We sell pet-care products to owners who are out all day and want to see, talk to and play with a cat or small dog from their phone.
We need a wheeled indoor pet camera robot that also tosses treats and shows a laser dot.

1. Volume is 20,000 a year. It is a middle-priced product, so cost matters, but it must not feel cheap.
2. The camera sees at least 100 degrees, also in a dark room, from at least 200 mm above the floor. The view can be turned any way and tilted through at least 25 degrees. Sound goes both ways.
3. It holds at least 100 ml, up to 100 g, of dry treats of 8 to 14 mm. It throws a small portion on command, at least 0.5 m ahead.
4. A red laser dot, under 1 mW, falls on the floor 0.5 to 1 m ahead.
5. It drives at 0.3 m/s or more, turns on the spot, crosses 8 mm door sills and has 25 mm of clearance under the body.
6. It stands on a 15 degree slope, facing any way, without tipping.
7. In every pose with the lid shut it stays within 260 mm wide, 230 mm long and 350 mm high, to pass between chair legs and under low tables.
8. Mass is at most 2.2 kg.
9. It runs for two hours and charges from our stock 12 V, 1 A adapter with a 5.5 x 2.1 mm plug.
10. Pets will paw at it. A paw on the camera or the top must not break a drive.
11. Surfaces that touch treats can be washed or wiped without tools.
12. The battery can be replaced with a screwdriver.
13. We are a small-appliance maker. Final assembly is by hand with screwdrivers and simple jigs, and we don't develop our own camera electronics.

---

**A high camera on a short base**

The brief pulls two ways. The lens must be high and the footprint small, so balance comes first. I budget 1.97 kg, or 19.3 N.

Two driven wheels and a rear caster turn on the spot, so the robot itself pans the camera. Four fixed wheels would scrub in every turn, and a two-wheeled balancer would fall when its battery runs out. The tyres are 100 mm across and 48 mm wide, 188 mm apart. The caster swivels 108 mm behind the axle.

Treats could sit low in the body or high in the head. From 80 mm up, a treat thrown at 4 m/s falls for 0.13 s and lands 0.5 m out, with nothing in hand. From 217 mm it falls for 0.21 s and reaches 0.84 m. A hopper at the crown is also easy to fill. So hopper, thrower and camera share one tilting head, and the thrower gets its aim from the camera's tilt.

The price is a high centre of mass. I estimate it at 41 mm behind the axle and 110 mm up, which rights the robot with 19.3 N x 41 mm = 0.79 N m. Both wheel motors at their current limit react with 2 x 0.3 = 0.6 N m. Four 4 mm steel plates over the caster weigh 0.33 kg and lie about 92 mm behind the axle, so they supply 0.30 N m of that. Without them 0.49 N m is left on 16.1 N, a lever of 30 mm under a centre about 118 mm up, and the robot would tip at 14 degrees, short of the 15 it needs. With them it tips in free running at 41/110 = 0.37 g, so the controller ramps the wheels to 0.12 g, lets them coast to a stop and reverses with at most 0.15 N m each. The battery lies low in the tub for the same reason.

**Wheels and sills**

A 25 mm gearmotor of 100:1 drives each wheel. At 70 rpm the robot does 70/60 x 0.314 m = 0.37 m/s. A 15 degree slope needs 5.3 N with a full hopper, and the rated 0.15 N m a wheel gives 6 N.

The tyre's middle stands 32 mm off the motor's face, a long lever for a small gearbox. A turned aluminium hub therefore runs in a 15 x 24 x 5 ball bearing only 12.5 mm from the tyre's middle. The bearing's carrier is centred on the motor's boss and bored in one chucking, so shaft and bearing line up.

The front wheels carry about 13.4 N with a full hopper. Over an 8 mm edge they need at most 13.4 N x 27 mm = 0.36 N m, against 0.6. The caster is harder. With a 50 mm roller, a standing climb takes about 9 N of pull from wheels that then carry some 10 N. The motors can give 12 N, but the grip is marginal, so the robot should take sills with a run-up.

**Metering and throwing**

A flap would let a whole slide of treats through. I use a rotor with six pockets, 16.5 mm across and 13.7 mm deep, over a floor with one drop hole. One 14 mm treat fills a pocket, while several 8 mm ones fit together. A soft silicone wiper holds the pile off the hole. The rotor's motor stands in a tower under the rotor's hollow middle, away from crumbs, and backs off when it stalls.

For throwing, a pair of spinning wheels set to grip 8 mm would have to give by 6 mm for the largest treat. A motor-driven paddle is too slow: a 12 mm crank at 40 rpm moves at 0.05 m/s, and landing 0.5 m out takes 2.4 m/s. So a crank draws a plunger back 21 mm against a spring and lets it slip. The spring goes from 2.4 to 5.2 N and frees 3.8 N x 21 mm = 80 mJ. With 10 g moving, that is 4 m/s before friction. The crank needs 5.2 N x 12 mm = 0.06 N m, and its motor is rated at 0.1.

Spring, guide rod and crank lie beside the channel. Only the plunger's paddle runs in the channel, so most crumbs stay off the rod.

**Tilt that gives way to a paw**

The head tilts from 10 degrees down to 20 up on a 4 mm pin. Loaded it weighs about 0.55 kg. If its centre were 40 mm off the pin, that would be 0.22 N m. A plain micro gearmotor would have to hold this under current, so I use a brass worm on an acetal sector, a piece of a 50-tooth wheel. Its lead angle is 4.1 degrees, which should lock. At 25% efficiency the worm needs 0.22 / (50 x 0.25) = 0.018 N m, and the motor's current limit allows about 0.05.

A locked worm would take every paw on its teeth, so the sector isn't fixed to the neck. A spring-loaded detent presses on its flat foot with 90 N. At 5.5 mm from the axis this holds 0.5 N m without play, and with friction it gives way near 0.6 N m. That is about 6 N at the front of the head, less what the head's own weight takes up. The head then moves to a moulded stop and springs back.

**Shells, materials and tools**

At 20,000 a year, injection moulds pay for nearly all the plastic pieces. The shells have 2.4 mm walls, 1.4 mm ribs and 0.6 degrees of draft on most upright faces. The visible shells are ABS. The body's seam rises 17 degrees to the rear, and a tongue and rebate locate the two halves.

Treats are stored and moved in polypropylene, acetal and silicone, and can also touch the ABS of the lid, the deck over the channel and the outlet. The neck is PC-ABS, and the caster fork, skid plate and motor holders are glass-filled nylon. Battery tray and cage are flame-retardant ABS. The ballast plates are stamped, the worm and hubs turned, and the launch crank is die-cast zinc, because its pin, web and D-bore then come out of one tool.

Camera module, lens, motors, battery, laser, speaker, switches and sensors are bought. A ring of infrared emitters sits behind a bezel that infrared passes, and an opaque hood keeps their light off the lens. The laser sits 74 mm up and dips 6 degrees, so the dot lands 74 / tan 6 = 0.70 m ahead of it.

**Wiring, assembly and service**

One eight-wire harness joins the body board to the head board. It runs through the hollow neck, which is wide enough for its plug, with a bow of slack for the tilt. Each board makes its own 5 V, so the harness carries pack voltage.

The tub is filled mostly from above: motors, laser, ballast, speaker, battery and board. Bearings and hubs go in from the sides, and the caster's fork from below. The head's frame is built on the neck and upper shell with no load on the sector. Detent and spring go in last from below, and two screws on the spring's cap draw it to length. Four screws close the body. The head's top carries hopper, lid and camera, and its four leads have service loops so that they can be plugged before it closes. The skid plate is then screwed on from below, and the wheels go on at the end.

For a new battery, four screws release the upper body, the rear two through holes in the skid plate. Notches in the main board expose the cage's screws, so board and cage lift out together once the leads are unplugged. The wiper and rotor pull off by hand for washing, and the hopper is wiped.

**Check against the brief**

1. Volume: the processes suit it. Cost: not costed; moulds, bought parts and assembly must be priced before release. Its feel must be judged on samples.
2. View: met, by a 120 degree lens. Its height is 260 mm level and about 241 mm at full dip: met. Tilt: met, 30 degrees. Night picture and sound: to be tested.
3. Capacity: met by estimate. The oval mouth's 55 cm² x 18 mm plus 26 ml of funnel gives about 125 ml, less the wiper and the rotor's cone and plus the pockets. Throw: 0.84 m with the head level and about 0.56 m with it fully dipped, before friction; to be tested. Small treats come several at a time.
4. Laser: power met, under 1 mW. The dot is drawn about 0.7 m ahead, but 0.5 to 1 m allows only 8.4 to 4.2 degrees of dip. The module's aim error has to be checked against that, or the clamp made adjustable.
5. Speed: met, 0.37 m/s. Turning on the spot: met. Clearance: 26 mm under the skid plate and 30 mm under the tub, on unloaded tyres. That leaves 1 mm for the tyres to sag, which isn't shown to be enough; if they sag more, their foam must be stiffer. Sills: to be tested, because of the caster's grip; if a run-up doesn't carry it over, the roller must grow.
6. Slope: met by estimate. It tips at about 20 degrees empty and 18.5 with a full hopper. Facing down a 15 degree slope, little is left for braking.
7. Size: met. Width is 236 mm. Length is 70 + 155 = 225 mm over the skid plate, which reaches past the dipped head and the trailing caster. Height is 295 mm level and 310 mm with the head raised.
8. Mass: met by estimate, about 1.97 kg.
9. Running time: 19.2 Wh / 6 W = 3.2 h, met by calculation. The charging socket fits the adapter, and the charger gives the pack at most 8.4 V x 0.8 A = 6.7 W of its 12 W: met.
10. Paw: the detent protects the tilt teeth; to be tested. On wheels and caster alone, a push of about 3 N on the back of the head, 250 mm up, would tip the whole robot, and so would one of about 4 N from the side. So a 4 mm skid plate is screwed under the tub, with 26 mm left under it. Its nose reaches 70 mm ahead of the axle, and two arms pass the caster to 155 mm behind the axle and 84 mm to each side. The nose touches at 24 degrees, before the centre, 40 mm behind the axle and 68 mm above it with a full hopper, passes over it at 30. The arms' ends lie 97 mm outside the line from wheel to caster and touch at 15 degrees, before the centre, 40 mm inside that line and 118 mm up, passes over it at 18.5. An arm is weakest beside its screwdriver hole, where 20 N x 61 mm on 15 x 4 mm makes 30 MPa, or about 50 at the hole's edge, against some 100 for moist glass-filled nylon. A steady push of about 5 N from behind would still turn the robot over the nose. If that fall can break a drive, that drive must be strengthened, as the mass limit leaves room for only some 0.2 kg more ballast, which adds about 1 N to that push; pushes from all sides and a stop down the slope must still be tried before release.
11. Cleaning: met for hopper, rotor and wiper. Missed for the launch channel, which is reached only through its outlet and the drop hole. Before release it must be made to pull out by hand, and leave its roof and the paddle where they can be wiped. How it is held without its two screws, and how it gets out past the chin and the plunger's arm, has to be worked out. The model still lacks this removable channel.
12. Battery: met.
13. Camera electronics: met, as the module is bought; only the infrared ring's board is new. Assembly: met, with screws, pressed pins, two heat-staked magnets and 18 glued or taped joints, which take time. On the body board, speaker and laser have the same plug, and so have the left and right wheels and the two obstacle sensors. On the head board, so have the tilt and rotor motors and the three home switches. The fitter must tell them apart, so their leads need marks, which the model doesn't have yet.

design.py (build123d, millimetres) builds the pieces and their assembly, and ends with product, the parts list, where each made piece names the folder of its shop programs. Its other words: bodies: what moves as one, the first standing still; joins: how the copies of a body hold; joints: a tree, each at 0 in the pose drawn; after: joints that move first; holds_by: the pair that keeps a setting, or hand, or load; stops: copies that meet at the end of a range; couples: gears, screws, belts and cables; followers: pushed along until they touch; rolls: how it runs on the floor; springs: their two ends; cables: drawn only; order: each copy with the way it comes from, and how far; show: about six seconds of the product at work; along: threaded on before the wire is fixed; yearly: how many are made in a year; spec: the ratings, loads, sizes and flows of such a product; drives: what moves each axis; tools: tool points with their payload. Part 1 of 3:

FILE: design.py
"""Pet camera robot: two drive wheels and a caster, an egg-shaped body, and a tilting head that meters and tosses treats."""

import copy
import functools
import math

from build123d import *


# ---------------------------------------------------------------- sizes
# The robot looks along -y and +x is its left. Shells and frames are drawn in this frame.
WALL, RIB, SEAM_GAP = 2.4, 1.4, 0.15
DRAFT = math.tan(math.radians(0.6))
SHUT_OFF = math.tan(math.radians(3.5))                # the lean of edges and steps where a mould's halves shut on each other
COVE = WALL / 2                                       # radius of the inside corners between the shells' walls
CUT = Mode.SUBTRACT
SIDES = (-1, 1)
BOSS, PILOT, CLEAR = 6, 2.3, 3.3                      # for 2.9 mm tapping screws
SMALL_BOSS, SMALL_PILOT, SMALL_CLEAR = 4.4, 1.7, 2.5  # for 2.2 mm tapping screws

# An egg: its widest section (height, slope, half width, front, rear, squareness) and, for each end,
# (height, y of the pole, fullness of side, front and rear, squareness there, share that stays flat).
SEAM_Z, SEAM_SLOPE, TONGUE, CLEARANCE, HEIGHT = 93.5, 0.31, 2, 30, 294.5
BODY = ((SEAM_Z, SEAM_SLOPE, 88, -46, 136, 2.1), (197, 50, 2.5, 1.9, 1.7, 2, 0), (CLEARANCE, 18, 2, 1.8, 2, 2.8, 0.52))
DOME = ((170, 0, 95, -51, 137, 3.7), (HEIGHT, 31, 2.8, 4, 2.8, 2.4, 0), None)
# A bowed face: (z and y of its middle, rise at 100 mm to the side, rise at 100 mm to front and rear).
BRIM, CHIN_FLOOR = (212.3, 44, -28.5, 23.5), (203.8, 10, 50, 8)
CHIN = ((200, 48, -22, 94), (240, 54, -37, 102))      # height, half width, front, rear

# Wheels and their drives
TYRE_R, TYRE_W, WHEEL_X, AXLE_Y, TREAD_PITCHES = 50, 48, 94, 5, 18
BEAD_R, BEAD_Z, RIM_R, SPOKES, RIM_STUDS, INSERT_R = 25, 21.3, 28, 6, 30, 44.5
ARCH_X, ARCH_R, ARCH_FALL = 65, 51.5, 10
MOTOR_D, MOTOR_L, MOTOR_HOLES, MOTOR_X = 25, 52, 17, 62.2     # 25 mm gearmotor, two M3 holes 17 apart
CARRIER_X, CARRIER_D, CARRIER_FLOOR, CARRIER_FLAT, BEARING_X = 64.6, 29, 3, 14, 79
BEARING_D, BEARING_BORE, BEARING_W = 24, 15, 5                # 6802
BEARING_SEAT_D = BEARING_D + 0.02                             # H7: the outer ring slips in and is bonded
MOTOR_BOSS, SPIGOT_BORE, SPIGOT_D, SPIGOT_L = 7, 7.03, 10, 2.2   # the carrier's spigot centres it on the motor's boss
HUB_X, HUB_L, HUB_NOSE, HUB_HEX, HUB_HEX_L, HUB_GRUB = 66, 34, 10.5, 12, 8, 5   # 12 mm wheel hexagon
RIM_WEB, RIM_DISH = 2.5, 12.5
CLAMP_X, CLAMP_Y, CLAMP_EAR = 30, 20, 3

# Body
TRIM_APEX, TRIM_WAY = Vector(0, 62, 70), Vector(0, -0.375, 0.927)
TRIM_EDGE = [(0, -39, 109.5), (12, -37, 113), (23, -32, 122), (31, -24, 135), (36, -14, 149), (38.5, -2, 163), (39.5, 13, 176), (39.5, 33, 186),
             (39, 57, 188), (34, 82, 180), (21, 100, 171), (0, 107, 168)]
TROUGH_R, TROUGH_TIP, TROUGH_RISE, TRIM_GATE_Y = 30, (-22, 146), 18, 108.8
RIDGE_AT, RIDGE = (0, 53, 137), (24, 53, 62)          # an ellipsoid: its middle and its half sizes
WINDOW_HALF, WINDOW_TOP, WINDOW_BOTTOM = 28.5, (84.3, 88), (59.3, 63)   # heights in the middle and at the corners
DIMPLE_AT, DIMPLE_D, PRY_SLOT = (0, -45.3, 72.3), 3, (3, 1.2)   # the flat that the laser leaves by, and the slot under the window
WINDOW_RIBS = [(0, (-41.5, 56.8), (-40.2, 86.8)), *((s * 20, (-39.4, 58.3), (-37.9, 88.4)) for s in SIDES)]   # x; y and z behind the flange's two edges
BODY_SCREWS = [(s * x, y, z) for s in SIDES for x, y, z in ((50, -17, 94), (54, 104, 126))]
FLOOR = CLEARANCE + WALL
SPEAKER_Y, SPEAKER_D, SPEAKER_H = 42, 36, 8.6
PACK_Y, PACK = 51, (68, 37, 19)                               # two 18650 cells
PACK_TRAY_Z, PACK_TRAY = 43, (92, 42, 4)
CAGE_HOLES = [(s * 41.5, t * 13) for s in SIDES for t in SIDES]
PACK_Z, PAD, PAD_R, PAD_T, PAD_SQUEEZED = PACK_TRAY_Z + PACK_TRAY[2], 24, 4, 3, 2
CAGE_TOP = PACK[2] + PAD_SQUEEZED + 2
PCB_T, BOARD_R, MAIN_BOARD, MAIN_Z = 1.6, 3, (86, 64), PACK_Z + CAGE_TOP + 5
NOTCH_R = 3.5                                                 # in the main board, over the cage's screws: cage and board lift out as one
MAIN_HOLES = [(s * 30, t * 14) for s in SIDES for t in SIDES]
MAIN_SOCKETS = {"J1": ("VH", 3, -24, 27, 0), "J2": ("VH", 2, -9, 27, 0), "J3": ("XH", 2, 6, 27, 0), "J6": ("PH", 8, 26, 27, 0),
                "J4": ("PH", 6, -30, -27, 0), "J5": ("PH", 6, 30, -27, 0), "J8": ("PH", 2, 0, -27, 0), "J9": ("PH", 3, -13, -27, 0),
                "J10": ("PH", 3, 13, -27, 0), "J7": ("PH", 2, 38, 0, 90), "J11": ("PH", 5, -38, 0, 90)}
PANEL_Y, PANEL_HALF, PANEL_TOP = 123, 31, 108                 # recess for switch, pairing button and socket
SWITCH_AT, PAIR_AT, JACK_AT, PANEL_SEAT = (-17, 96), (3.5, 96), (21, 96), PANEL_Y - 0.3
CASTER_Y, CASTER_TRAIL, WELL_R, WELL_TOP = 113, 10.5, 37.5, 60
ROLLER_R, ROLLER_W, FORK_HALF, CASTER_PIN, STEM_D, STEM_WASHER = 25, 20, 14, 5, 8, 1.6   # a roller that climbs a door sill
FORK_TOP, STEM_Z, STEM_TOP = WELL_TOP - STEM_WASHER, 2 * ROLLER_R + 0.5, WELL_TOP + 18
# The counterweight to the high head: a stack of plates over the caster, as far behind the axle as the tub goes
BALLAST_Y, BALLAST_Z, BALLAST_T, BALLAST_PLATES, BALLAST_R, BALLAST_HOLE = 94, WELL_TOP + WALL, 4, 4, 2.5, 4
BALLAST_EDGE, BALLAST_HOLES = [(61, -9), (61, -2), (47, 4), (42, 13), (26, 20), (8, 22), (8, 11)], [(s * 43, -1) for s in SIDES]
# The skids: a plate under the tub that catches the robot when it is pushed over
SKID_T, SKID_SEAT, SKID_SCREWS = 4, 2.6, [(s * 28, PACK_Y + t * 13) for s in SIDES for t in SIDES]
SKID_Z = CLEARANCE - SKID_T
SKID_EDGE, SKID_WINDOW = [(30, -65), (40, 25), (84, 146), (84, 160), (64, 160), (30, 74)], [(16, -51), (25, 18)]
SHELF_Z, LASER_AT, LASER_DIP, LASER_D, LASER_L = 66, (-30, 74), 6, 6, 16
LASER_SCREW_X, EYE_X, EYE_Y = 7.5, 19, -22

# Neck and tilt drive
NECK_Y, NECK_W, NECK_D, NECK_TOP, PIVOT_Z, PIVOT_D = 56, 23.4, 17.4, 210, 218, 4
FLANGE_Z, FLANGE_DEEP, NECK_SCREWS, TRIM_SCREW_X = 165, 10, [(s * 49, NECK_Y + t * 9) for s in SIDES for t in SIDES], 19.5
MODULE, PRESSURE_ANGLE, SECTOR_TEETH, WORM_PITCH_D, WORM_L, WORM_HUB, WORM_PIN = 0.8, 20, 50, 11.2, 12, 5.4, 2
WORM_Y = NECK_Y + (MODULE * SECTOR_TEETH + WORM_PITCH_D) / 2
BUSH_X, BUSH_D, SADDLE_W = 12, 7, 4
TILT_DOWN, TILT_UP, TILT_STOPS = 10, 20, (-11.5, 21.9)
NECK_BORE, NECK_TIE_X, THRUST_PAD = (8.9, 6.3), -11.6, 1.4    # half sizes of the post's hollow at its top
DETENT_AT, DETENT_HALF, DETENT_R, DETENT_W = 4, 5.5, 1, 6     # the sector's flat foot: depth under the pivot, half length, corner radius, width
DETENT_FOOT, DETENT_TRAVEL, DETENT_STUB = 36, 3, (4.8, 13.5)
CAP_Z, CAP_T, CAP_SCREWS = 152, 4, [(0, s * 10.5) for s in SIDES]   # the detent spring's seat
HARNESS_X, HARNESS_D, TIE_X, TIE_Y = -6.5, 4, -10.8, 67.2
HARNESS_BOW = 4.2                                             # its slack in the post: the lower tie is drawn tight with the head down on its stop

# Head
LENS_Y, LENS_Z, BEZEL_D, BEZEL_BORE, LENS_DEPTH, HOOD_D, PANE_D, PANE_T = -50.5, 260.5, 32, 29.4, 4, 22, 20, 1.2
GATE_FLAT = 0.5                                               # under bezel and lens window, where the gate is cut off
CAMERA_CONE = ((LENS_Y, 17), (-35, 21.4), (-14, 22.4))        # y, radius
CAMERA_Y, CAMERA_HOLE_X, CAMERA_HOLE_Z = -23.4, 14, 241.5     # 32 mm camera board, M12 lens
RING_D, RING_BORE, RING_T, RING_DEPTH, RING_LEAD = 28.6, 16.8, 1, 5.5, 180   # infrared ring board, and the angle of its lead
RING_R, PINHOLE_D = 12.4, 1.2                                 # circle of the emitters and the light sensor, which looks through the pinhole
LID_EDGE = [(0, -13), (19, -12.3), (34, -8.5), (46, -0.5), (55, 12), (61, 30), (64, 48), (63, 64), (56, 79), (42, 89), (22, 92.5), (0, 93)]
LID_GAP, HINGE_Y, HINGE_Z, KNUCKLE_X, PIN_D, HINGE_PIN_L = 0.4, 84, 275.4, 11.8, 2, 16
KNUCKLE_W, HINGE_EYE_D, HINGE_SCREWS = 3, 4.8, [(s * 22, 72) for s in SIDES]
BUTTON_AT, BUTTON_D, SLEEVE_Z, BUTTON_TRAVEL = (-34, -21), 14, 264, 2
LATCH_Y, LATCH_Z, LATCH_W, LATCH_TAIL, BARB_Z = -7.4, 259.5, 5, 6.2, 273.5
BARB_ROOM = 0.35                                              # under the barb, with the lid on its stop; the latch's play on its pin takes some of it
MIC_AT, MIC_Z = (35, -25), 266
ANTENNA_AT = (56, -15, 246)                                   # on a rib in the shell
HEAD_SCREWS = [(s * x, y, z) for s in SIDES for x, y, z in ((76, -22, 217), (68, 106, 219))]
OUTLET_W, OUTLET_Z, OUTLET_TOP = 21, 209, 224.5
DECK_Z, DECK_T, HOLDER_Z, HOLDER_T, HOLDER_HOLES = 224, 2, 231, 2, 25
ROOF_Y, ROOF_HALF = -27.5, 14                                                 # the deck's nose roofs the channel as far as the outlet
DECK_SCREWS = [(-18, 4), (56, 8)] + [(s * 19, NECK_Y + t * 11.5) for s in SIDES for t in SIDES]
CHANNEL_W, CHANNEL_REAR, CHANNEL_EAR_Z, CHANNEL_SCREWS = 18, 42, 212.5, [(15, -18), (-15, 32)]
DISH_Y, DISH_R, DISH_DEEP = 9, 28, 1                          # the treat waits in it
PLUNGER_Y, STROKE, ARM_Y, ARM_T, ARM_Z = -2.5, 21, 15.3, 3.5, 214
PLUNGER_L = CHANNEL_REAR - PLUNGER_Y - STROKE - 1
ROD_X, ROD_Y, ROD_Z, ROD_D, ROD_L, SADDLE_HALF = 27, -21.5, 215.2, 3, 90, 3.2  # the plunger's guide, beside the treats' way
SLIDE_Y, SLIDE_L, SPRING_SEAT_Y = -11, 32, 65                 # the plunger's follower, the span of its two eyes, and the spring's rear seat
CRANK_R, CRANK_PIN, CRANK_Z, CRANK_T, CRANK_HUB, CRANK_MAGNET_R = 12, 3.4, 220.7, 3, 8.8, 10.5
CRANK_AT = (32, SLIDE_Y + STROKE - CRANK_R - CRANK_PIN / 2)
BUMPER_X, BUMPER_Z, BUMPER_D, BUMPER_L = 14.6, 217.2, 7, 4
ROTOR_Y, ROTOR_R, ROTOR_H, POCKETS, POCKET_D, POCKET_R, POCKET_RAMP = 30, 35, 13.7, 6, 16.5, 24.5, 1.2
DROP_Y, HOPPER_FLOOR, TRAY_Z, MOUTH = ROTOR_Y - POCKET_R, 247, 267, (46, 38)
ROTOR_Z, TRAY_TOP = HOPPER_FLOOR + 2.3, TRAY_Z + 2
TOWER_Z, ROTOR_HALL_Z = 257, HOPPER_FLOOR - 5.4                               # the rotor motor's face, in a tower that keeps crumbs and water off it
TRAY_REAR, GUTTER_Y, GUTTER_Z, LID_STOP_Y, EAR_Y, EAR_Z = 80.5, 24, 263.6, 82.8, 95.5, 258
HOPPER_SCREWS = [(s * x, y, z) for s in SIDES for x, y, z in ((20.5, -17.9, TRAY_Z), (22, 99, EAR_Z))]
WIPER_HALF, WIPER_TOP, PEG_D, PEG_TOP, PEGS = 12, 281.5, 2.6, TRAY_TOP + 7, [(s * 6, -9.9) for s in SIDES]
HALLS = {"crank": (52.9, -9.7, 150), "tilt": (17.5, 60.5, 150), "rotor": (-26.5, 55, 0)}   # screw and heading of each Hall switch
LIP = 0.5                                                                     # staked over a magnet
HEAD_BOARD, HEAD_BOARD_AT = (52, 84), (-53, 46, 221)
HEAD_HOLES = [(s * 22, t * 30) for s in SIDES for t in SIDES]
HEAD_SOCKETS = {"J1": ("PH", 8, 0, 37, 0), "J2": ("PH", 7, 1, -37, 0), "J3": ("PH", 6, 21, -4, 90), "J4": ("PH", 6, 21, 15, 90),
                "J5": ("PH", 2, 21, -19, 90), "J6": ("PH", 3, -21, 18, 90), "J7": ("PH", 3, -21, 6, 90), "J8": ("PH", 3, -21, -6, 90),
                "J9": ("PH", 4, -21, -17, 90)}   # plugs that are alike have the same pin-out
SOCKET = {"PH": (2, 1.9, 4.5, 8), "XH": (2.5, 2.4, 5.8, 9.8), "VH": (3.96, 0, 8.5, 16.5)}   # JST pitch, end allowance, depth, height with the plug


# ---------------------------------------------------------------- forms that the pieces are cut from
def oval(z, slope, half, front, rear, n):
    """A closed section between an ellipse (n = 2) and a rounded square, on a plane that rises to the rear."""
    points = []
    for k in range(32):
        c, s = -math.sin(k * math.pi / 16), math.cos(k * math.pi / 16)
        r = (abs(c) ** n + abs(s) ** n) ** (-1 / n)
        along = (rear - front) / 2 * r * s
        points.append(Vector(half * r * c, (front + rear) / 2 + along, z + slope * along))
    return Wire([Edge.make_spline(points, periodic=True, parameters=list(range(33)))])


def egg_section(form, angle, inset=0.0):
    """The section of an egg at an angle from its widest one: 90 at the top, -90 at the bottom."""
    z, slope, half, front, rear, n = form[0]
    end, pole, full_side, full_front, full_rear, n_end, flat = form[1 if angle >= 0 else 2]
    h = abs(math.sin(math.radians(angle)))
    share = lambda full: flat + (1 - flat) * math.sqrt(1 - h ** full)
    y0, y1 = pole + (front + inset - pole) * share(full_front), pole + (rear - inset - pole) * share(full_rear)
    lean = slope * (1 - h * h)
    level = z + (end - math.copysign(inset, end - z) - z) * h + lean * (y0 + y1 - front - rear) / 2
    return oval(level, lean, (half - inset) * share(full_side), y0, y1, n + (n_end - n) * h ** 4)


@functools.cache
def egg(inset=0.0):
    angles = (-90, -77, -64, -51, -39, -27, -16, -5, 4, 12, 20, 28, 37, 46, 55, 64, 73, 81, 89)
    return Solid.make_loft([egg_section(BODY, a, inset) for a in angles])


@functools.cache
def dome(inset=0.0):
    return Solid.make_loft([egg_section(DOME, a, inset) for a in (0, 8, 16, 24, 32, 40, 48, 56, 64, 71, 77, 83, 89)])


@functools.cache
def above(bow, lift=0.0):
    """All that lies over a bowed face."""
    z, y, across, along = bow
    reach = 150
    bend = (reach / 100) ** 2
    net = [[(i * reach, y + j * reach, z + lift + bend * (across * (2 * i * i - 1) + along * (2 * j * j - 1))) for j in (-1, 0, 1)] for i in (-1, 0, 1)]
    return Solid.extrude(Face.make_bezier_surface(net), (0, 0, 200))


def above_seam(lift=0.0):
    middle = (BODY[0][3] + BODY[0][4]) / 2
    return Plane((0, middle, SEAM_Z + lift), x_dir=(1, 0, 0), z_dir=(0, -SEAM_SLOPE, 1)) * Solid.make_box(400, 400, 200, Plane((-200, -200, 0)))


def seam_plug(inset, height):
    """The seam's outline, set in and raised: the tub's tongue and the shell's rebate."""
    return Solid.extrude(Face(egg_section(BODY, 0, inset)).moved(Pos(0, 0, -0.5)), (0, 0, height + 0.5))


def rod(start, way, d, length, d_end=None):
    plane = Plane(start, z_dir=way)
    return Solid.make_cylinder(d / 2, length, plane) if d_end is None else Solid.make_cone(d / 2, d_end / 2, length, plane)


def post(x, y, d, tip, root):
    """An upright boss or core pin, d across at its tip and drafted toward its root."""
    return rod((x, y, tip), (0, 0, root - tip), d, abs(root - tip), d + 2 * DRAFT * abs(root - tip))


def brick(x0, x1, y0, y1, z0, z1):
    return Solid.make_box(abs(x1 - x0), abs(y1 - y0), abs(z1 - z0), Plane((min(x0, x1), min(y0, y1), min(z0, z1))))


def block(x0, x1, y0, y1, tip, root, r=0.0, lean=DRAFT):
    """An upright rib or pocket with the given plan at its tip, drafted toward its root."""
    plan = Face.make_rect(abs(x1 - x0), abs(y1 - y0), Plane(((x0 + x1) / 2, (y0 + y1) / 2, tip)))
    return drafted(plan.fillet_2d(r, plan.vertices()) if r else plan, root - tip, lean)


def drafted(plan, rise, lean=DRAFT):
    """A level face of lines and arcs, raised or sunk with its sides leaning outward."""
    at = plan.center()
    prism = Solid.extrude(plan, (0, 0, rise))
    sides = [f for f in prism.faces() if abs(f.normal_at().Z) < 0.5]
    return prism.draft(sides, Plane(at, z_dir=(0, 0, -rise)), math.degrees(math.atan(lean)))


def round_top(solid, r):
    return solid.fillet(r, solid.faces().sort_by(Axis.Z)[-1].edges())


def outline(corners, r=0.0, on=Plane.XY):
    face = Face(Wire.make_polygon([Vector(*c) for c in corners]))
    face = face if face.normal_at().Z > 0 else -face
    return on * (face.fillet_2d(r, face.vertices()) if r else face)


def mirrored(half):
    """A closed run of points from the half that starts and ends on the middle plane."""
    return [*half, *((-x, *rest) for x, *rest in half[-2:0:-1])]


def both_sides(half):
    return [*half, *((-x, y) for x, y in half[::-1])]


@functools.cache
def arches(grow=0.0):
    """The two wheel arches: round behind the axle, with a roof that falls to the front."""
    r, fall = ARCH_R + grow, math.radians(ARCH_FALL)
    roof = lambda y: r / math.cos(fall) + y * math.tan(fall)
    with BuildPart() as arch:
        with BuildSketch(Plane((ARCH_X - 10, AXLE_Y, TYRE_R), x_dir=(0, 1, 0), z_dir=(1, 0, 0))) as side:
            Polygon((-90, -50), (r + 50 * DRAFT, -50), (r - roof(r) * DRAFT, roof(r)), (-90, roof(-90)), align=None)
            fillet(side.vertices().sort_by(Axis.Y)[-1], r - 0.5)
        extrude(amount=80)
        split(bisect_by=Plane((ARCH_X - grow, 0, TYRE_R), z_dir=(1, 0, -DRAFT)))
        wall = arch.faces().sort_by(Axis.X)[0]
        fillet([e for e in wall.edges() if e.center().Z > 1 and e.center().Y > -80], 5 + grow)
        mirror(about=Plane.YZ)
    return arch.part


def motor_blister(inset):
    r = 17 - inset
    with BuildPart() as blister:
        with BuildSketch(Plane.YZ.shift_origin((0, AXLE_Y, 0))):
            with BuildLine():
                lean = 22 * DRAFT
                Polyline((-r, TYRE_R), (-r - lean, TYRE_R + 22), (r + lean, TYRE_R + 22), (r, TYRE_R))
                ThreePointArc((r, TYRE_R), (0, TYRE_R - r + 0.2), (-r, TYRE_R))
            make_face()
        extrude(amount=ARCH_X + 2, both=True)
    return blister.part


def tub_recesses(inset):
    """The caster's well and the rear panel."""
    return [round_top(post(0, CASTER_Y, 2 * (WELL_R + inset), WELL_TOP + inset, 10), COVE + inset),
            round_top(block(-PANEL_HALF - inset, PANEL_HALF + inset, PANEL_Y - inset, 170, PANEL_TOP + inset, 40, 3 + inset), COVE + inset)]


@functools.cache
def tub_form(inset=0.0):
    """The egg with the tub's arches, motor blisters, caster well and rear panel."""
    with BuildPart() as form:
        add(egg(inset))
        add(motor_blister(inset))
        add(arches(inset), mode=CUT)
        add(tub_recesses(inset), mode=CUT)
    return form.part


def tub_room():
    """The tub's inside, coved where the arches and the recesses meet its wall."""
    with BuildPart() as room:
        add(egg(WALL))
        add(above_seam(TONGUE), mode=CUT)
        add([arches(WALL), *tub_recesses(WALL)], mode=CUT)
        top = room.faces().filter_by(GeomType.PLANE).sort_by(SortBy.AREA)[-1]
        fillet([e for e in room.edges(Select.NEW) if top.distance_to(e @ 0.5) > 0.1], COVE)
        add([motor_blister(WALL) - arches(WALL), above_seam(TONGUE) - arches(WALL)])
    return room.part


def window_prism(grow=0.0):
    """The belly window's outline, run through the front wall."""
    half = WINDOW_HALF + grow
    with BuildPart() as prism:
        with BuildSketch(Plane.XZ.offset(30)) as pane:
            with BuildLine():
                top = ThreePointArc((-half, WINDOW_TOP[1] + grow), (0, WINDOW_TOP[0] + grow), (half, WINDOW_TOP[1] + grow))
                low = ThreePointArc((-half, WINDOW_BOTTOM[1] - grow), (0, WINDOW_BOTTOM[0] - grow), (half, WINDOW_BOTTOM[1] - grow))
                Line(top @ 0, low @ 0)
                Line(top @ 1, low @ 1)
            make_face()
            fillet(pane.vertices(), 4.5 + grow)
        extrude(amount=30)
    return prism.part


def pry_slot(grow=0.0):
    half, low = PRY_SLOT[0] / 2 + grow, WINDOW_BOTTOM[0] - PRY_SLOT[1] - grow
    return brick(-half, half, -60, -42.2, low, WINDOW_BOTTOM[0] + 1)


def window_ribs(way):
    """Ribs that reach behind the window's flange: way is -1 for the tub's, +1 for the shell's."""
    ribs = []
    for x, *edges in WINDOW_RIBS:
        y, z = edges[way > 0]
        ribs.append(block(x - RIB / 2, x + RIB / 2, -55, y + 3, z - way * 3.5, z + way * 30) - block(x - 3, x + 3, -60, y, z + way * 0.4, z - way * 5))
    return ribs


@functools.cache
def trim_cone():
    """The chest trim's outline, drawn toward a point in the body, so that the trim seats in the shell like a plug."""
    rays = [Vector(p) - TRIM_APEX for p in mirrored(TRIM_EDGE[::-1])]
    rings = [[TRIM_APEX + ray * (far / ray.dot(TRIM_WAY)) for ray in rays] for far in (40, 135)]
    return Solid.make_loft([Wire([Edge.make_spline(ring, periodic=True)]) for ring in rings], ruled=True)


@functools.cache
def trim_form(inset=0.0, rim_r=0.0):
    """The egg with the trough, whose rim may be rounded, and the ridge that is blended into it."""
    rise = math.radians(TROUGH_RISE)
    way = Vector(0, math.cos(rise), math.sin(rise))
    start = Vector(0, *TROUGH_TIP) + Vector(0, -way.Z, way.Y) * TROUGH_R - way * 30
    with BuildPart() as ridge:
        Sphere(50, rotation=(0, 90, 0))
        scale(by=tuple((half - inset) / 50 for half in RIDGE))
    with BuildPart() as form:
        add(egg(inset))
        add(Solid.make_cylinder(TROUGH_R + inset, 200, Plane(start, x_dir=(0, -way.Z, way.Y), z_dir=way)), mode=CUT)
        if rim_r:
            fillet(form.edges(Select.NEW), rim_r)
        add(ridge.part.moved(Pos(RIDGE_AT)))
        fillet(form.edges(Select.NEW), COVE + inset)
    return form.part


@functools.cache
def lid_prism(grow=0.0, lean=0.0):
    """The lid's outline, raised through the shell; at the tray's height it is grown by so much, and it leans out by so much a millimetre."""
    edge = Edge.make_spline([Vector(x, y, 0) for x, y in LID_EDGE[::-1]], tangents=[(1, 0, 0), (-1, 0, 0)])
    places = [(k + 0.5) / 24 for k in range(24)]
    half = lambda z: [tuple(edge @ t + (edge % t).cross(Vector(0, 0, -grow - lean * (z - TRAY_Z))))[:2] for t in places]
    points = lambda z: [Vector(x, y, z) for x, y in both_sides(half(z))]
    if lean:
        return Solid.make_loft([Wire([Edge.make_spline(points(z), periodic=True, parameters=list(range(49)))]) for z in (255, 305)], ruled=True)
    return Solid.extrude(Face(Wire([Edge.make_spline(points(255), periodic=True)])), (0, 0, 50))


def camera_cone(inset=0.0, front=LENS_Y):
    with BuildPart() as cone:
        with BuildSketch(Plane.YZ):
            with BuildLine():
                side = ThreePointArc(*((y, LENS_Z - r + inset) for y, r in CAMERA_CONE))
                Polyline(side @ 0, ((side @ 0).X, LENS_Z), ((side @ 1).X, LENS_Z), side @ 1)
            make_face()
        revolve(axis=Axis((0, 0, LENS_Z), (0, 1, 0)))
        if inset:
            split(bisect_by=Plane.XZ.offset(-front), keep=Keep.BOTTOM)
        else:
            fillet(cone.edges().filter_by(GeomType.CIRCLE).sort_by(Axis.Y)[0], 0.5)
    return cone.part


@functools.cache
def chin(inset=0.0):
    """The tub under the head, which holds the launcher and the tilt drive."""
    with BuildPart() as hull:
        add(Solid.make_loft([oval(z, 0, half - inset, front + inset * 1.07, rear - inset, 4) for z, half, front, rear in CHIN], ruled=True))
        add(above(CHIN_FLOOR, inset), mode=Mode.INTERSECT)
    return hull.part


def outlet_prism():
    with BuildPart() as prism:
        with BuildSketch(Plane.XZ.offset(19)) as arch:
            with Locations((0, OUTLET_Z)):
                Rectangle(OUTLET_W, OUTLET_TOP - OUTLET_Z, align=(Align.CENTER, Align.MIN))
            fillet(arch.vertices().group_by(Axis.Y)[-1], 9.5)
            fillet(arch.vertices().group_by(Axis.Y)[0], 1.5)
        extrude(amount=19)
    return prism.part


def drill_bosses(places, face, depth, pilot=PILOT):
    """Cores pilot holes from the face of each boss; a negative depth goes down."""
    add([post(x, y, pilot - 2 * DRAFT * abs(depth) / 2, face + depth, face - math.copysign(0.1, depth)) for x, y in places], mode=CUT)


def holes(places, d, z0, z1):
    add([rod((x, y, z0), (0, 0, 1), d, z1 - z0) for x, y in places], mode=CUT)


def shifted(places, x, y):
    return [(x + u, y + v) for u, v in places]


CLAMP_SCREWS = [(s * CLAMP_X, AXLE_Y + t * CLAMP_Y) for s in SIDES for t in SIDES]


# ---------------------------------------------------------------- body
def tub_side_cores(s):
    """Seat of the bearing carrier and the motor's three holes, on one side."""
    return [rod((s * CARRIER_X, AXLE_Y, TYRE_R), (s, 0, 0), CARRIER_D + 0.3, 80), rod((s * (MOTOR_X - 1), AXLE_Y, TYRE_R), (s, 0, 0), SPIGOT_D + 0.3, 6),
            *(rod((s * (MOTOR_X - 1), AXLE_Y + t * MOTOR_HOLES / 2, TYRE_R), (s, 0, 0), 3.4, 6) for t in SIDES)]


def tub_rear_cores():
    """Seat and hole of the rocker switch (19.2 x 12.9 panel cut-out), of the M8 pairing button and of the M8 charge socket."""
    sx, sz = SWITCH_AT
    return [[brick(sx - 11, sx + 11, PANEL_SEAT, 200, sz - 8, sz + 8), brick(sx - 9.6, sx + 9.6, PANEL_Y - 4, PANEL_Y, sz - 6.45, sz + 6.45)],
            *([rod((x, PANEL_SEAT, z), (0, 1, 0), 11, 80), rod((x, PANEL_Y - 4, z), (0, 1, 0), 8.2, 5)] for x, z in (PAIR_AT, JACK_AT))]


def screw_wells(grow=0.0):
    return [post(x, y, 6.4 + 2 * grow, z - WALL + grow, 20) for x, y, z in BODY_SCREWS]


def make_tub():
    with BuildPart() as fittings:
        for s in SIDES:
            add(block(s * CLAMP_X - RIB / 2, s * CLAMP_X + RIB / 2, AXLE_Y - CLAMP_Y, AXLE_Y + CLAMP_Y, TYRE_R - 2, 25))
            add(brick(s * MOTOR_X, s * (MOTOR_X + 1.5), AXLE_Y - 11.5, AXLE_Y + 11.5, 30, TYRE_R + 5))   # square seat for the motor's face
        add(rod((-50, AXLE_Y, TYRE_R), (1, 0, 0), MOTOR_D, 100), mode=CUT)
        add([post(x, y, BOSS - 0.4, TYRE_R, 25) for x, y in CLAMP_SCREWS])
        add([post(x, y, BOSS, PACK_TRAY_Z, 25) for x, y in shifted(CAGE_HOLES, 0, PACK_Y)])
        add([post(x, y, BOSS, PACK_TRAY_Z - 1, 25) for x, y in SKID_SCREWS])
        add([post(x, y, 7.4, BALLAST_Z, 25) for x, y in shifted(BALLAST_HOLES, 0, BALLAST_Y)])
        rear = BALLAST_Y + BALLAST_HOLES[0][1]
        add(block(-80, 80, rear - RIB / 2, rear + RIB / 2, BALLAST_Z, 25))   # under the ends of the plates
        for x, y in shifted(CAGE_HOLES, 0, PACK_Y):   # floor ribs tie the battery's posts to the walls, and the axle to the caster
            add(block(0, 2 * x, y - RIB / 2, y + RIB / 2, PACK_TRAY_Z - 0.5, 25))
            add(block(x - RIB / 2, x + RIB / 2, y, rear if y > PACK_Y else AXLE_Y + 14, PACK_TRAY_Z - 0.5, 25))
        add(window_ribs(-1))
        add(post(0, SPEAKER_Y, SPEAKER_D + 3.2, FLOOR + 2.5, 25))
        holes([(0, SPEAKER_Y)], SPEAKER_D + 0.4, 20, PACK_TRAY_Z)
        add([post(0, CASTER_Y, STEM_D + 5, STEM_TOP, 25), block(-RIB / 2, RIB / 2, CASTER_Y, PANEL_Y, STEM_TOP - 1, 25)])
        add([post(x, y, 9.8, z, 25) for x, y, z in BODY_SCREWS])
    with BuildPart() as room:
        add(tub_room())
        add(fittings.part, mode=CUT)
    with BuildPart() as upper:      # all over the seam but the tongue, the arches and the screw posts
        add(above_seam())
        add(egg(WALL + 0.25), mode=CUT)
        add(seam_plug(1.3, TONGUE), mode=CUT)
    with BuildPart() as tub:
        add(tub_form())
        add(room.part, mode=CUT)
        add(upper.part, mode=CUT)
        add([window_prism(), pry_slot()], mode=CUT)
        add(screw_wells(), mode=CUT)
        for x, y, z in BODY_SCREWS:
            holes([(x, y)], CLEAR, z - 4, z + 1)
        drill_bosses(CLAMP_SCREWS, TYRE_R, -16)
        drill_bosses(shifted(CAGE_HOLES, 0, PACK_Y), PACK_TRAY_Z, -7.6)
        drill_bosses(SKID_SCREWS, CLEARANCE, 10)   # from below
        drill_bosses(shifted(BALLAST_HOLES, 0, BALLAST_Y), BALLAST_Z, -16, 2.8)
        add(post(0, CASTER_Y, STEM_D + 0.2, WELL_TOP - 1, STEM_TOP + 1), mode=CUT)
        grille = [(r * math.cos(k * 2 * math.pi / n), r * math.sin(k * 2 * math.pi / n)) for r, n in ((0, 1), (6, 6), (12, 12)) for k in range(n)]
        holes(shifted(grille, 0, SPEAKER_Y), 2.5, 25, FLOOR + 1)
        add([*tub_side_cores(-1), *tub_side_cores(1)], mode=CUT)
        add([core for pair in tub_rear_cores() for core in pair], mode=CUT)
    return tub.part


def make_body_shell():
    with BuildPart() as room:
        add(egg(WALL))
        add([post(x, y, BOSS - 0.4, z, 200) for x, y, z in BODY_SCREWS], mode=CUT)
        add([post(x, y, BOSS, FLANGE_Z, 200) for x, y in NECK_SCREWS], mode=CUT)
        add(window_ribs(1), mode=CUT)
    with BuildPart() as shell:
        add(egg())
        add(room.part, mode=CUT)
        add(above_seam(SEAM_GAP), mode=Mode.INTERSECT)
        add(seam_plug(1.15, TONGUE + 0.4), mode=CUT)
        add(arches(), mode=CUT)
        add(window_prism(), mode=CUT)
        add(trim_cone(), mode=CUT)
        for x, y, z in BODY_SCREWS:
            drill_bosses([(x, y)], z, 20)
        drill_bosses(NECK_SCREWS, FLANGE_Z, 13)
    return shell.part


def make_chest_trim():
    screws = [(s * TRIM_SCREW_X, NECK_Y) for s in SIDES]
    with BuildPart() as room:
        add(trim_form(WALL, COVE))
        add([post(x, y, BOSS, FLANGE_Z, 200) for x, y in screws], mode=CUT)
        fillet(room.edges(Select.NEW), COVE / 2)
    with BuildPart() as trim:
        add(trim_form())
        add(room.part, mode=CUT)
        add(trim_cone().moved(Location(TRIM_WAY * 0.2)), mode=Mode.INTERSECT)
        add(brick(-12.3, 12.3, NECK_Y - 9.3, NECK_Y + 9.3, 170, 210), mode=CUT)
        add(brick(-15, 15, TRIM_GATE_Y, 120, 160, 185), mode=CUT)   # flat for the gate
        drill_bosses(screws, FLANGE_Z, 9)
    return trim.part


def make_belly_window():
    with BuildPart() as flange:
        add(egg(WALL + 0.08))
        add(window_prism(2.5), mode=Mode.INTERSECT)
    with BuildPart() as hollow:
        add(egg(WALL - 0.4))
        add(window_prism(-2), mode=Mode.INTERSECT)
    with BuildPart() as window:
        add(egg())
        add(window_prism(-SEAM_GAP), mode=Mode.INTERSECT)
        add(flange.part)
        add(egg(WALL + 1.3), mode=CUT)
        add(hollow.part, mode=CUT)
        add(rod(DIMPLE_AT, (0, -1, 0), DIMPLE_D, 1, DIMPLE_D + 4), mode=CUT)
    return window.part


def neck_pin():
    """The pivot's holes, with a lead-in on the side that the pin comes from."""
    return turned((0, -NECK_W / 2 - 1), (PIVOT_D / 2 + 0.1, -NECK_W / 2 - 1), (PIVOT_D / 2 + 0.1, NECK_W / 2 - 0.5), (PIVOT_D / 2 + 1.1, NECK_W / 2 + 0.5),
                  (PIVOT_D / 2 + 1.1, 100), (0, 100)).rotate(Axis.Y, 90)


def make_neck():
    """Origin on the tilt axis. Its hollow is open at both ends: the harness goes through with its plug on, and then the detent from below."""
    top, foot, ear, deep = NECK_TOP - PIVOT_Z, FLANGE_Z - PIVOT_Z, 8, FLANGE_DEEP
    w, d = NECK_W / 2, NECK_D / 2
    with BuildPart() as hollow:
        add(block(-NECK_BORE[0], NECK_BORE[0], -NECK_BORE[1], NECK_BORE[1], top + 0.5, foot - WALL - 0.5, 0.8))
        add([block(s * (DETENT_W / 2 + 0.65), s * (DETENT_W / 2 + 1.65), t * 5.2, t * d, foot - WALL - 1, top + 1) for s in SIDES for t in SIDES], mode=CUT)
    with BuildPart() as pocket:   # the flange's underside, braced against twisting
        add(block(-53.2, 53.2, -13.2, 13.2, foot - WALL, foot - deep - 1, 2.2))
        for s in SIDES:
            for t in SIDES:
                brace = outline([(s * 22.4, t * -14), (s * 24, t * -14), (s * 44.6, t * 14), (s * 43, t * 14)], on=Plane.XY.offset(foot - deep + 1.5))
                add(drafted(brace, deep - 2), mode=CUT)
    with BuildPart() as neck:
        add(block(-w + 0.1, w - 0.1, -d + 0.1, d - 0.1, ear, foot, 2.5))
        with BuildSketch(Plane.YZ):
            Circle(ear)
            Polygon((-12, foot), (12, foot), (12, top), (d + 0.2, top), (ear, 0), (-ear, 0), (-d - 0.2, top), (-12, top), align=None)
        extrude(amount=w + 2, both=True, mode=Mode.INTERSECT)
        add(block(-w + WALL - 0.05, w - WALL + 0.05, -12, 12, top, ear + 1), mode=CUT)
        add([block(-3, 3, s * (d - 0.3), s * (d + 3), foot, top + 1) for s in SIDES], mode=CUT)
        add(block(-55, 55, -15, 15, foot, foot - deep, 4))   # flange
        add(pocket.part, mode=CUT)
        add(post(NECK_TIE_X, 0, 3.9, foot - 9, foot - 1))    # the harness is tied to it
        add([post(x, y, BOSS, CAP_Z - PIVOT_Z, foot - 1) for x, y in CAP_SCREWS])
        add(hollow.part, mode=CUT)
        drill_bosses(CAP_SCREWS, CAP_Z - PIVOT_Z, FLANGE_Z - CAP_Z + 0.1)
        holes(shifted(NECK_SCREWS, 0, -NECK_Y) + [(s * TRIM_SCREW_X, 0) for s in SIDES], CLEAR, foot - 4, foot + 1)
        add(neck_pin(), mode=CUT)
    return neck.part


def make_spring_cap():
    """Its two screws draw the detent's spring to length, after the head is pinned on. Origin in the spring's seat."""
    with BuildPart() as cap:
        add(block(-4.2, 4.2, -14, 14, 0, -CAP_T, 3))
        add(post(0, 0, DETENT_STUB[0] - 0.2, PIVOT_Z - DETENT_FOOT - DETENT_STUB[1] - DETENT_TRAVEL - CAP_Z, -1))
        holes(CAP_SCREWS, CLEAR, -CAP_T, 0)
    return cap.part


# ---------------------------------------------------------------- wheels; z is the axle and points outward
TREAD = {"chevron": mirrored([(0, -8), (1.8, -6.2), (1.8, -1), (8.5, 5), (8.5, 10.5), (0, 3.5)]),
         "zigzag": [(3.8, -8), (3.8, -2), (10.5, 4), (10.5, 7.5), (15, 11), (15, 3.8), (12.5, 1.8), (12.5, -1)],
         "shoulder": [(14.6, -4.6), (14.6, 0.6), (17, 2.5), (17, 5.5), (19.5, 7), (26, 7), (26, 3.2), (20.5, 3.2), (20.5, 1.4), (26, 1.4), (26, -2.6), (17.5, -2.6)]}


def tyre_ring(crown, shoulder, side, bead):
    """A solid of revolution from the crown's radius and three (radius, half width) points."""
    with BuildPart() as ring:
        with BuildSketch(Plane.XZ):
            with BuildLine():
                top = ThreePointArc((shoulder[0], -shoulder[1]), (crown, 0), shoulder)
                corner = TangentArc(shoulder, side, tangent=top % 1)
                flank = TangentArc(side, bead, tangent=corner % 1)
                mirror([corner, flank], about=Plane.XZ)
                Line(bead, (bead[0], -bead[1]))
            make_face()
        revolve(axis=Axis.Z)
    return ring.part


def tyre_hollow():
    return tyre_ring(TYRE_R - 5, (44.1, 12), (36.5, 20.6), (BEAD_R - 1, 17.6))


def make_tyre():
    half = TYRE_W / 2
    envelope = tyre_ring(TYRE_R, (48.9, 14), (38, half), (30, half - 0.9))
    blocks = []
    for name, corners in TREAD.items():
        middle = (min(s for _, s in corners) + max(s for _, s in corners)) / 2
        for side in (1,) if name == "chevron" else SIDES:
            with BuildPart() as lug:
                with BuildSketch(Plane.YZ.offset(TYRE_R + 1)):
                    add(outline([(s - middle, side * u) for u, s in corners]))
                extrude(amount=-13 if name == "shoulder" else -6)
                add(envelope.rotate(Axis.Z, 180), mode=Mode.INTERSECT)
            blocks.append(lug.part.rotate(Axis.Z, math.degrees(middle / TYRE_R)))
    with BuildPart() as tyre:
        add(tyre_ring(TYRE_R - 2.2, (46.8, 13), (36.5, half - 0.6), (BEAD_R - 0.3, BEAD_Z - 0.8)))
        add([copy.deepcopy(lug).rotate(Axis.Z, 360 * k / TREAD_PITCHES) for k in range(TREAD_PITCHES) for lug in blocks])
        add(tyre_hollow(), mode=CUT)
    return tyre.part


def make_tyre_insert():
    with BuildPart() as insert:
        with BuildSketch(Plane.XZ) as section:
            Polygon((BEAD_R, -17), (INSERT_R - 0.3, -17), (INSERT_R, 0), (INSERT_R - 0.3, 17), (BEAD_R, 17), (BEAD_R + 0.3, 0), align=None)
            fillet(section.vertices().filter_by(lambda corner: corner.X > 40 and abs(corner.Y) > 1), 7)
        revolve(axis=Axis.Z)
    return insert.part


def make_rim():
    face, dish, seat = BEAD_Z + 2, RIM_DISH, HUB_X + HUB_L - WHEEL_X
    with BuildPart() as rim:
        with BuildSketch(Plane.XZ):
            Polygon((2.2, seat), (2.2, seat + RIM_WEB), (5.6, seat + RIM_WEB), (5.9, dish), (21.6, dish), (22.1, face), (RIM_R - 0.6, face), (RIM_R, face - 0.6),
                    (RIM_R, BEAD_Z), (BEAD_R, BEAD_Z), (BEAD_R - 0.45, -BEAD_Z), (BEAD_R - 1.9, -BEAD_Z), (BEAD_R - 2.3, dish - 2), (8.9, dish - 2),
                    (8.7, 0), (2.2, 0), align=None)
        revolve(axis=Axis.Z)
        with BuildSketch():
            RegularPolygon((HUB_HEX + 0.2) / 2, 6, major_radius=False)
        extrude(amount=seat, taper=0.55, mode=CUT)
        with BuildSketch(Plane.XY.offset(dish - 3)):
            with PolarLocations(0, SPOKES, 30):
                add(outline([(8.6, 0), (19.6, -7.2), (19.6, 7.2)], 1.2))
        extrude(amount=4, mode=CUT)
        with PolarLocations(0, SPOKES):
            add(block(10.5, 22, -1.2, 1.2, dish + 2, dish - 0.5))
            add(block(18.5, 22.3, -2.1, 2.1, dish + 3.2, dish - 0.5))
        with Locations((0, 0, face)), PolarLocations(RIM_R - 3, RIM_STUDS):
            Cone(0.9, 0.5, 0.6, align=(Align.CENTER, Align.CENTER, Align.MIN))
    return rim.part


HUB_SEAT, HUB_SEAT_D, HUB_COLLAR_D, HUB_END_D = BEARING_X - HUB_X, BEARING_BORE + 0.01, 17, 14   # bearing seat m5
HUB_BORE, HUB_THREAD = (4, 11), (4, 10)   # reamed for the motor's D-shaft; M4 for the wheel screw
HUB_PROFILE = [(HUB_NOSE / 2 - 0.4, 0), (HUB_NOSE / 2, 0.4), (HUB_NOSE / 2, HUB_SEAT), (HUB_SEAT_D / 2 - 0.4, HUB_SEAT), (HUB_SEAT_D / 2, HUB_SEAT + 0.4),
               (HUB_SEAT_D / 2, HUB_SEAT + BEARING_W), (HUB_COLLAR_D / 2, HUB_SEAT + BEARING_W), (HUB_COLLAR_D / 2, HUB_SEAT + BEARING_W + 2),
               (HUB_END_D / 2, HUB_SEAT + BEARING_W + 2), (HUB_END_D / 2, HUB_L - 0.6), (HUB_END_D / 2 - 0.6, HUB_L)]


def make_hub():
    with BuildPart() as hub:
        with BuildSketch(Plane.XZ):
            Polygon((0, 0), *HUB_PROFILE, (0, HUB_L), align=None)
        revolve(axis=Axis.Z)
        with BuildSketch(Plane.XY.offset(HUB_L)):
            Circle(10)
            RegularPolygon(HUB_HEX / 2, 6, major_radius=False, mode=CUT)
        extrude(amount=-HUB_HEX_L, mode=CUT)
        holes([(0, 0)], HUB_BORE[0], 0, HUB_BORE[1])
        holes([(0, 0)], 3.8, 0, HUB_BORE[1] + 1)
        holes([(0, 0)], HUB_THREAD[0], HUB_L - HUB_THREAD[1], HUB_L)
        holes([(0, 0)], 3.3, HUB_L - HUB_THREAD[1] - 2, HUB_L)
        add(rod((0, 0, HUB_GRUB), (0, -1, 0), 3, 8), mode=CUT)   # M3 set screw
    return hub.part


def carrier_key_way(grow=0.0):
    """The way for the key to the hub's set screw."""
    top = HUB_X + HUB_GRUB - CARRIER_X + 2.5
    return block(-2.5 - grow, 2.5 + grow, -40, grow - SPIGOT_D / 2 - 0.3 - top * SHUT_OFF, top + grow, -1, lean=SHUT_OFF)


def make_bearing_carrier():
    """The spigot's bore and the bearing's seat are bored in one chucking, so the bearing runs true to the motor's shaft."""
    seat = BEARING_X - CARRIER_X
    screws = [(s * MOTOR_HOLES / 2, 0) for s in SIDES]
    with BuildPart() as carrier:
        add(post(0, 0, CARRIER_D - 0.4, seat + BEARING_W, 0))
        holes([(0, 0)], BEARING_SEAT_D, seat, seat + BEARING_W)
        chamfer(carrier.edges().group_by(Axis.Z)[-1].sort_by(SortBy.LENGTH)[0], 0.4)
        add(turned((0, -SPIGOT_L), (SPIGOT_D / 2 - 0.4, -SPIGOT_L), (SPIGOT_D / 2, 0.4 - SPIGOT_L), (SPIGOT_D / 2, 0), (0, 0)))
        add([post(0, 0, 21, CARRIER_FLOOR, seat), *(post(x, y, 6.2, CARRIER_FLOOR, seat) for x, y in screws)], mode=CUT)
        holes([(0, 0)], HUB_NOSE + 1, 1, seat)
        holes([(0, 0)], SPIGOT_BORE, -SPIGOT_L, seat)
        add(rod((0, 0, -SPIGOT_L), (0, 0, 1), MOTOR_BOSS + 0.7, 0.6, MOTOR_BOSS - 0.5), mode=CUT)
        holes(screws, 3.4, 0, seat)
        add(carrier_key_way(), mode=CUT)
        add(block(-6, 6, CARRIER_FLAT, 20, -1, seat + BEARING_W + 1), mode=CUT)   # flat for the gate
    return carrier.part


def make_motor_clamp():
    """Origin on the motor's axis, which runs along x."""
    r = MOTOR_D / 2
    with BuildPart() as clamp:
        with BuildSketch(Plane.YZ):
            Circle(r + 2.2)
            with Locations((0, CLAMP_EAR / 2)):
                Rectangle(2 * CLAMP_Y + 8, CLAMP_EAR)
            Circle(r, mode=CUT)
            split(bisect_by=Plane.XZ, keep=Keep.BOTTOM)
        extrude(amount=5, both=True)
        add([Solid.extrude(outline([(s * 4.7, -1), (s * 4.4, 16), (s * 6, 16), (s * 6, -1)], on=Plane.XZ.offset(30)), (0, 60, 0)) for s in SIDES], mode=CUT)
        holes([(0, s * CLAMP_Y) for s in SIDES], CLEAR, 0, 5)
    return clamp.part

# ---------------------------------------------------------------- caster
FORK_GAP, FORK_ROOF, FORK_NOSE = ROLLER_W + 0.8, 2 * ROLLER_R + 2, STEM_D / 2 + 4.5
FORK_CHIN, FORK_FOOT, FORK_FOOT_R = (-FORK_NOSE - 7 * SHUT_OFF, FORK_ROOF - 4), ROLLER_R - 6, 4   # the cheeks' foremost corner, and their lower end


def fork_cheek():
    top, rear = FORK_ROOF + 3, CASTER_TRAIL + 7
    with BuildSketch(Plane.YZ) as cheek:
        Polygon((-FORK_NOSE, top), FORK_CHIN, (CASTER_TRAIL - 5, FORK_FOOT), (rear, FORK_FOOT), (rear - (top - FORK_FOOT) * SHUT_OFF, top), align=None)
        fillet(cheek.vertices().group_by(Axis.Y)[0], FORK_FOOT_R)
    return cheek.sketch


def make_caster_fork():
    """Origin on the floor, under the swivel."""
    inner, roof = FORK_GAP / 2, FORK_ROOF
    with BuildPart() as fork:
        extrude(fork_cheek(), amount=FORK_HALF + 1, both=True)
        add(block(-FORK_HALF + 0.25, FORK_HALF - 0.25, -20, 30, roof + 3, 0), mode=Mode.INTERSECT)
        add(block(-inner, inner, -20, 30, roof, 0), mode=CUT)
        add([post(0, 0, STEM_D + 6, FORK_TOP, roof + 1), post(0, 0, STEM_D + 5, STEM_Z, roof + 1)])
        holes([(0, 0)], STEM_D - 0.06, STEM_Z, FORK_TOP)
        add(rod((-20, CASTER_TRAIL, ROLLER_R), (1, 0, 0), CASTER_PIN - 0.09, 40), mode=CUT)
    return fork.part


def make_caster_roller():
    half = ROLLER_W / 2
    bore = CASTER_PIN / 2 + 0.1
    side = [(bore, half), (bore + 2.6, half), (bore + 2.8, 1.8), (ROLLER_R - 4.3, 1.8), (ROLLER_R - 4, half - 0.5), (ROLLER_R - 1.8, half - 0.5), (ROLLER_R - 0.3, half - 3)]
    with BuildPart() as roller:
        with BuildSketch(Plane.XZ):
            Polygon(*side[::-1], *((r, -z) for r, z in side), (ROLLER_R, 0), align=None)
        revolve(axis=Axis.Z)
    return roller.part


STEM_L, STEM_HEAD = STEM_TOP + 0.3 - STEM_Z, STEM_D / 2 + 2.5
STEM_PROFILE = [(0, 0), (STEM_D / 2 - 0.4, 0), (STEM_D / 2, 0.8), (STEM_D / 2, STEM_L - 0.2), (STEM_D / 2 + 0.2, STEM_L), (STEM_HEAD - 0.3, STEM_L), (STEM_HEAD, STEM_L + 0.3),
                (STEM_HEAD, STEM_L + 2.2), (STEM_HEAD - 0.3, STEM_L + 2.5), (0, STEM_L + 2.5)]


def make_caster_stem():
    """A headed pin: it hangs in the tub's boss and is pressed into the fork."""
    with BuildPart() as stem:
        with BuildSketch(Plane.XZ):
            Polygon(*STEM_PROFILE, align=None)
        revolve(axis=Axis.Z)
    return stem.part


# ---------------------------------------------------------------- battery, laser and boards
def make_ballast_plate():
    with BuildPart() as plate:
        with BuildSketch():
            add(outline(both_sides(BALLAST_EDGE), BALLAST_R))
            with Locations(*BALLAST_HOLES):
                Circle(BALLAST_HOLE / 2, mode=CUT)
        extrude(amount=BALLAST_T)
    return plate.part


def make_skid_plate():
    """It lies under the tub's flat floor, and is open round the caster's sweep, under the speaker and under the rear body screws."""
    plate = Solid.extrude(outline(both_sides(SKID_EDGE), 6, Plane.XY.offset(SKID_Z)), (0, 0, SKID_T))
    with BuildPart() as skid:
        add(plate.fillet(1, plate.faces().sort_by(Axis.Z)[0].edges()))
        add(Solid.extrude(outline(both_sides(SKID_WINDOW), 5, Plane.XY.offset(SKID_Z - 1)), (0, 0, SKID_T + 2)), mode=CUT)
        holes([(0, SPEAKER_Y)], 34, SKID_Z - 1, CLEARANCE + 1)
        holes([(x, y) for x, y, _ in BODY_SCREWS[1::2]], 10, SKID_Z - 1, CLEARANCE + 1)   # for the screwdriver
        holes(SKID_SCREWS, 6.2, SKID_Z - 1, SKID_Z + SKID_SEAT)
        holes(SKID_SCREWS, CLEAR, SKID_Z, CLEARANCE + 1)
    return skid.part


def make_battery_tray():
    """The pack's floor. It stands on a rim, and its sunk middle holds the speaker down by a foam pad."""
    x, y, high = PACK_TRAY[0] / 2, PACK_TRAY[1] / 2, PACK_TRAY[2]
    half, middle = PAD / 2 + 1, SPEAKER_Y - PACK_Y
    with BuildPart() as hollow:
        add(block(1.6 - x, x - 1.6, 1.6 - y, y - 1.6, high - 2, -1, 1.5))
        add([post(u, v, BOSS + 0.6, -1, high) for u, v in CAGE_HOLES], mode=CUT)
        add(block(-half, half, -y, middle + half, -1, high, 3), mode=CUT)
    with BuildPart() as tray:
        add(block(-x, x, -y, y, high, 0, 3))
        add(hollow.part, mode=CUT)
        add(block(1.8 - half, half - 1.8, 1.8 - y, middle + half - 1.8, 2, high + 1, 1.5), mode=CUT)
        holes(CAGE_HOLES, CLEAR, 0, high)
    return tray.part


def cage_notch(grow=0.0):
    """The way out for the pack's leads, in the right end."""
    return Solid.extrude(outline(both_sides([(5 + grow, -1), (4 + grow, 14 + grow)]), on=Plane.YZ.offset(1 - PACK[0] / 2)), (-40, 0, 0))


def make_battery_cage():
    x, y = PACK[0] / 2 + 0.3, PACK[1] / 2 + 0.3
    with BuildPart() as cage:
        add(round_top(block(-x - 2, x + 2, -y - 2, y + 2, CAGE_TOP, 0, 3.1), 3))
        add(brick(-50, 50, -30, 30, 0, 2))
        fillet(cage.edges(Select.NEW), 1)
        add(block(-45.8, 45.8, -y - 2.4, y + 2.4, CAGE_TOP + 1, -1, 3), mode=Mode.INTERSECT)   # the flange stands out at the ends only
        add([post(u, v, SMALL_BOSS + 0.4, CAGE_TOP + 5, CAGE_TOP - 1) for u, v in MAIN_HOLES])
        fillet(cage.edges(Select.NEW), 0.5)
        add(round_top(block(-x, x, -y, y, CAGE_TOP - 2, -1, 1.1), 1), mode=CUT)
        add(cage_notch(), mode=CUT)
        holes(CAGE_HOLES, CLEAR, 0, 3)
        drill_bosses(MAIN_HOLES, CAGE_TOP + 5, -5.8, SMALL_PILOT)
    return cage.part


def make_foam_pad():
    with BuildPart() as pad:
        with BuildSketch():
            RectangleRounded(PAD, PAD, PAD_R)
        extrude(amount=PAD_T)
    return pad.part


LASER_PLACE = Pos(0, *LASER_AT) * Rot(90 + LASER_DIP, 0, 0)
LASER_SCREWS = [(s * LASER_SCREW_X, LASER_AT[0]) for s in SIDES]
EYE_SCREWS = [(s * EYE_X, EYE_Y) for s in SIDES]


def laser_bed():
    return LASER_PLACE * rod((0, 0, -15), (0, 0, 1), LASER_D, 30)


def make_laser_shelf():
    feet, seat, y = CLAMP_SCREWS[::2], TYRE_R + CLAMP_EAR, LASER_AT[0]
    with BuildPart() as shelf:
        with BuildSketch(Plane.XY.offset(SHELF_Z)):
            add(outline(both_sides([(20, -36), (37, -25), (37, AXLE_Y - CLAMP_Y + 6)]), 3))
        extrude(amount=2)
        add([post(u, v, 9.4, seat, SHELF_Z + 1) for u, v in feet])
        add([block(-LASER_SCREW_X, LASER_SCREW_X, y + s * 2.6 - 0.7, y + s * 2.6 + 0.7, LASER_AT[1] - 0.6, SHELF_Z + 1) for s in SIDES])
        add([post(u, v, SMALL_BOSS + 0.4, LASER_AT[1] - 0.3, SHELF_Z + 1) for u, v in LASER_SCREWS])
        add([post(u, v, SMALL_BOSS, SHELF_Z + 7, SHELF_Z + 1) for u, v in EYE_SCREWS])
        add(laser_bed(), mode=CUT)
        add([post(u, v, 6.4, seat + 2, SHELF_Z + 3) for u, v in feet], mode=CUT)
        holes(feet, CLEAR, seat, seat + 3)
        drill_bosses(LASER_SCREWS, LASER_AT[1] - 0.3, -6.2, SMALL_PILOT)
        drill_bosses(EYE_SCREWS, SHELF_Z + 7, -5.9, SMALL_PILOT)
    return shelf.part


def make_laser_clamp():
    y, z = LASER_AT
    with BuildPart() as clamp:
        add([block(-10.5, 10.5, y - 3.4, y + 3.4, z + 2, z, 2), block(-4.6, 4.6, y - 3.2, y + 3.2, z + 5, z + 1, 1)])
        add(laser_bed(), mode=CUT)
        holes(LASER_SCREWS, SMALL_CLEAR, z, z + 3)
    return clamp.part


def bare_board(size, places, sockets, notches=()):
    with BuildPart() as board:
        with BuildSketch():
            RectangleRounded(*size, BOARD_R)
            with Locations(*places):
                Circle(1.35, mode=CUT)
            for x, y in notches:
                with Locations((x + math.copysign(5, x), y)):
                    SlotCenterToCenter(10, 2 * NOTCH_R, mode=CUT)
            for series, pins, x, y, _ in sockets.values():
                if series == "VH":   # the power sockets' thick pins
                    with Locations((x, y)), GridLocations(SOCKET[series][0], 0, pins, 1):
                        Circle(0.85, mode=CUT)
        extrude(amount=PCB_T)
    return board.part


def make_main_board():
    return bare_board(MAIN_BOARD, MAIN_HOLES, MAIN_SOCKETS, CAGE_HOLES)


def make_head_board():
    return bare_board(HEAD_BOARD, HEAD_HOLES, HEAD_SOCKETS)


def make_infrared_board():
    with BuildPart() as board:
        with BuildSketch():
            Circle(RING_D / 2)
            Circle(RING_BORE / 2, mode=CUT)
        extrude(amount=RING_T)
    return board.part


# ---------------------------------------------------------------- head shells
CAMERA_ROOM_Y = -37


@functools.cache
def head_room(inset=WALL):
    """The inside of the head shell. Behind the bezel the camera cone is hollowed from below."""
    with BuildPart() as room:
        add(dome(inset))
        with BuildSketch(Plane.XZ.offset(-CAMERA_ROOM_Y - WALL + inset)):
            with Locations((0, LENS_Z)):
                Circle(18.2 + WALL - inset)
            r = 18.2 + WALL - inset
            Polygon((-r - 0.3, 240), (r + 0.3, 240), (r, LENS_Z), (-r, LENS_Z), align=None)
        extrude(amount=-20)
    return room.part


def bezel_cores():
    return [rod((0, LENS_Y + 1.5, LENS_Z), (0, -1, 0), BEZEL_D + 0.2, 10), rod((0, CAMERA_ROOM_Y + 1, LENS_Z), (0, -1, 0), BEZEL_BORE - 0.15, 14, BEZEL_BORE + 0.15)]
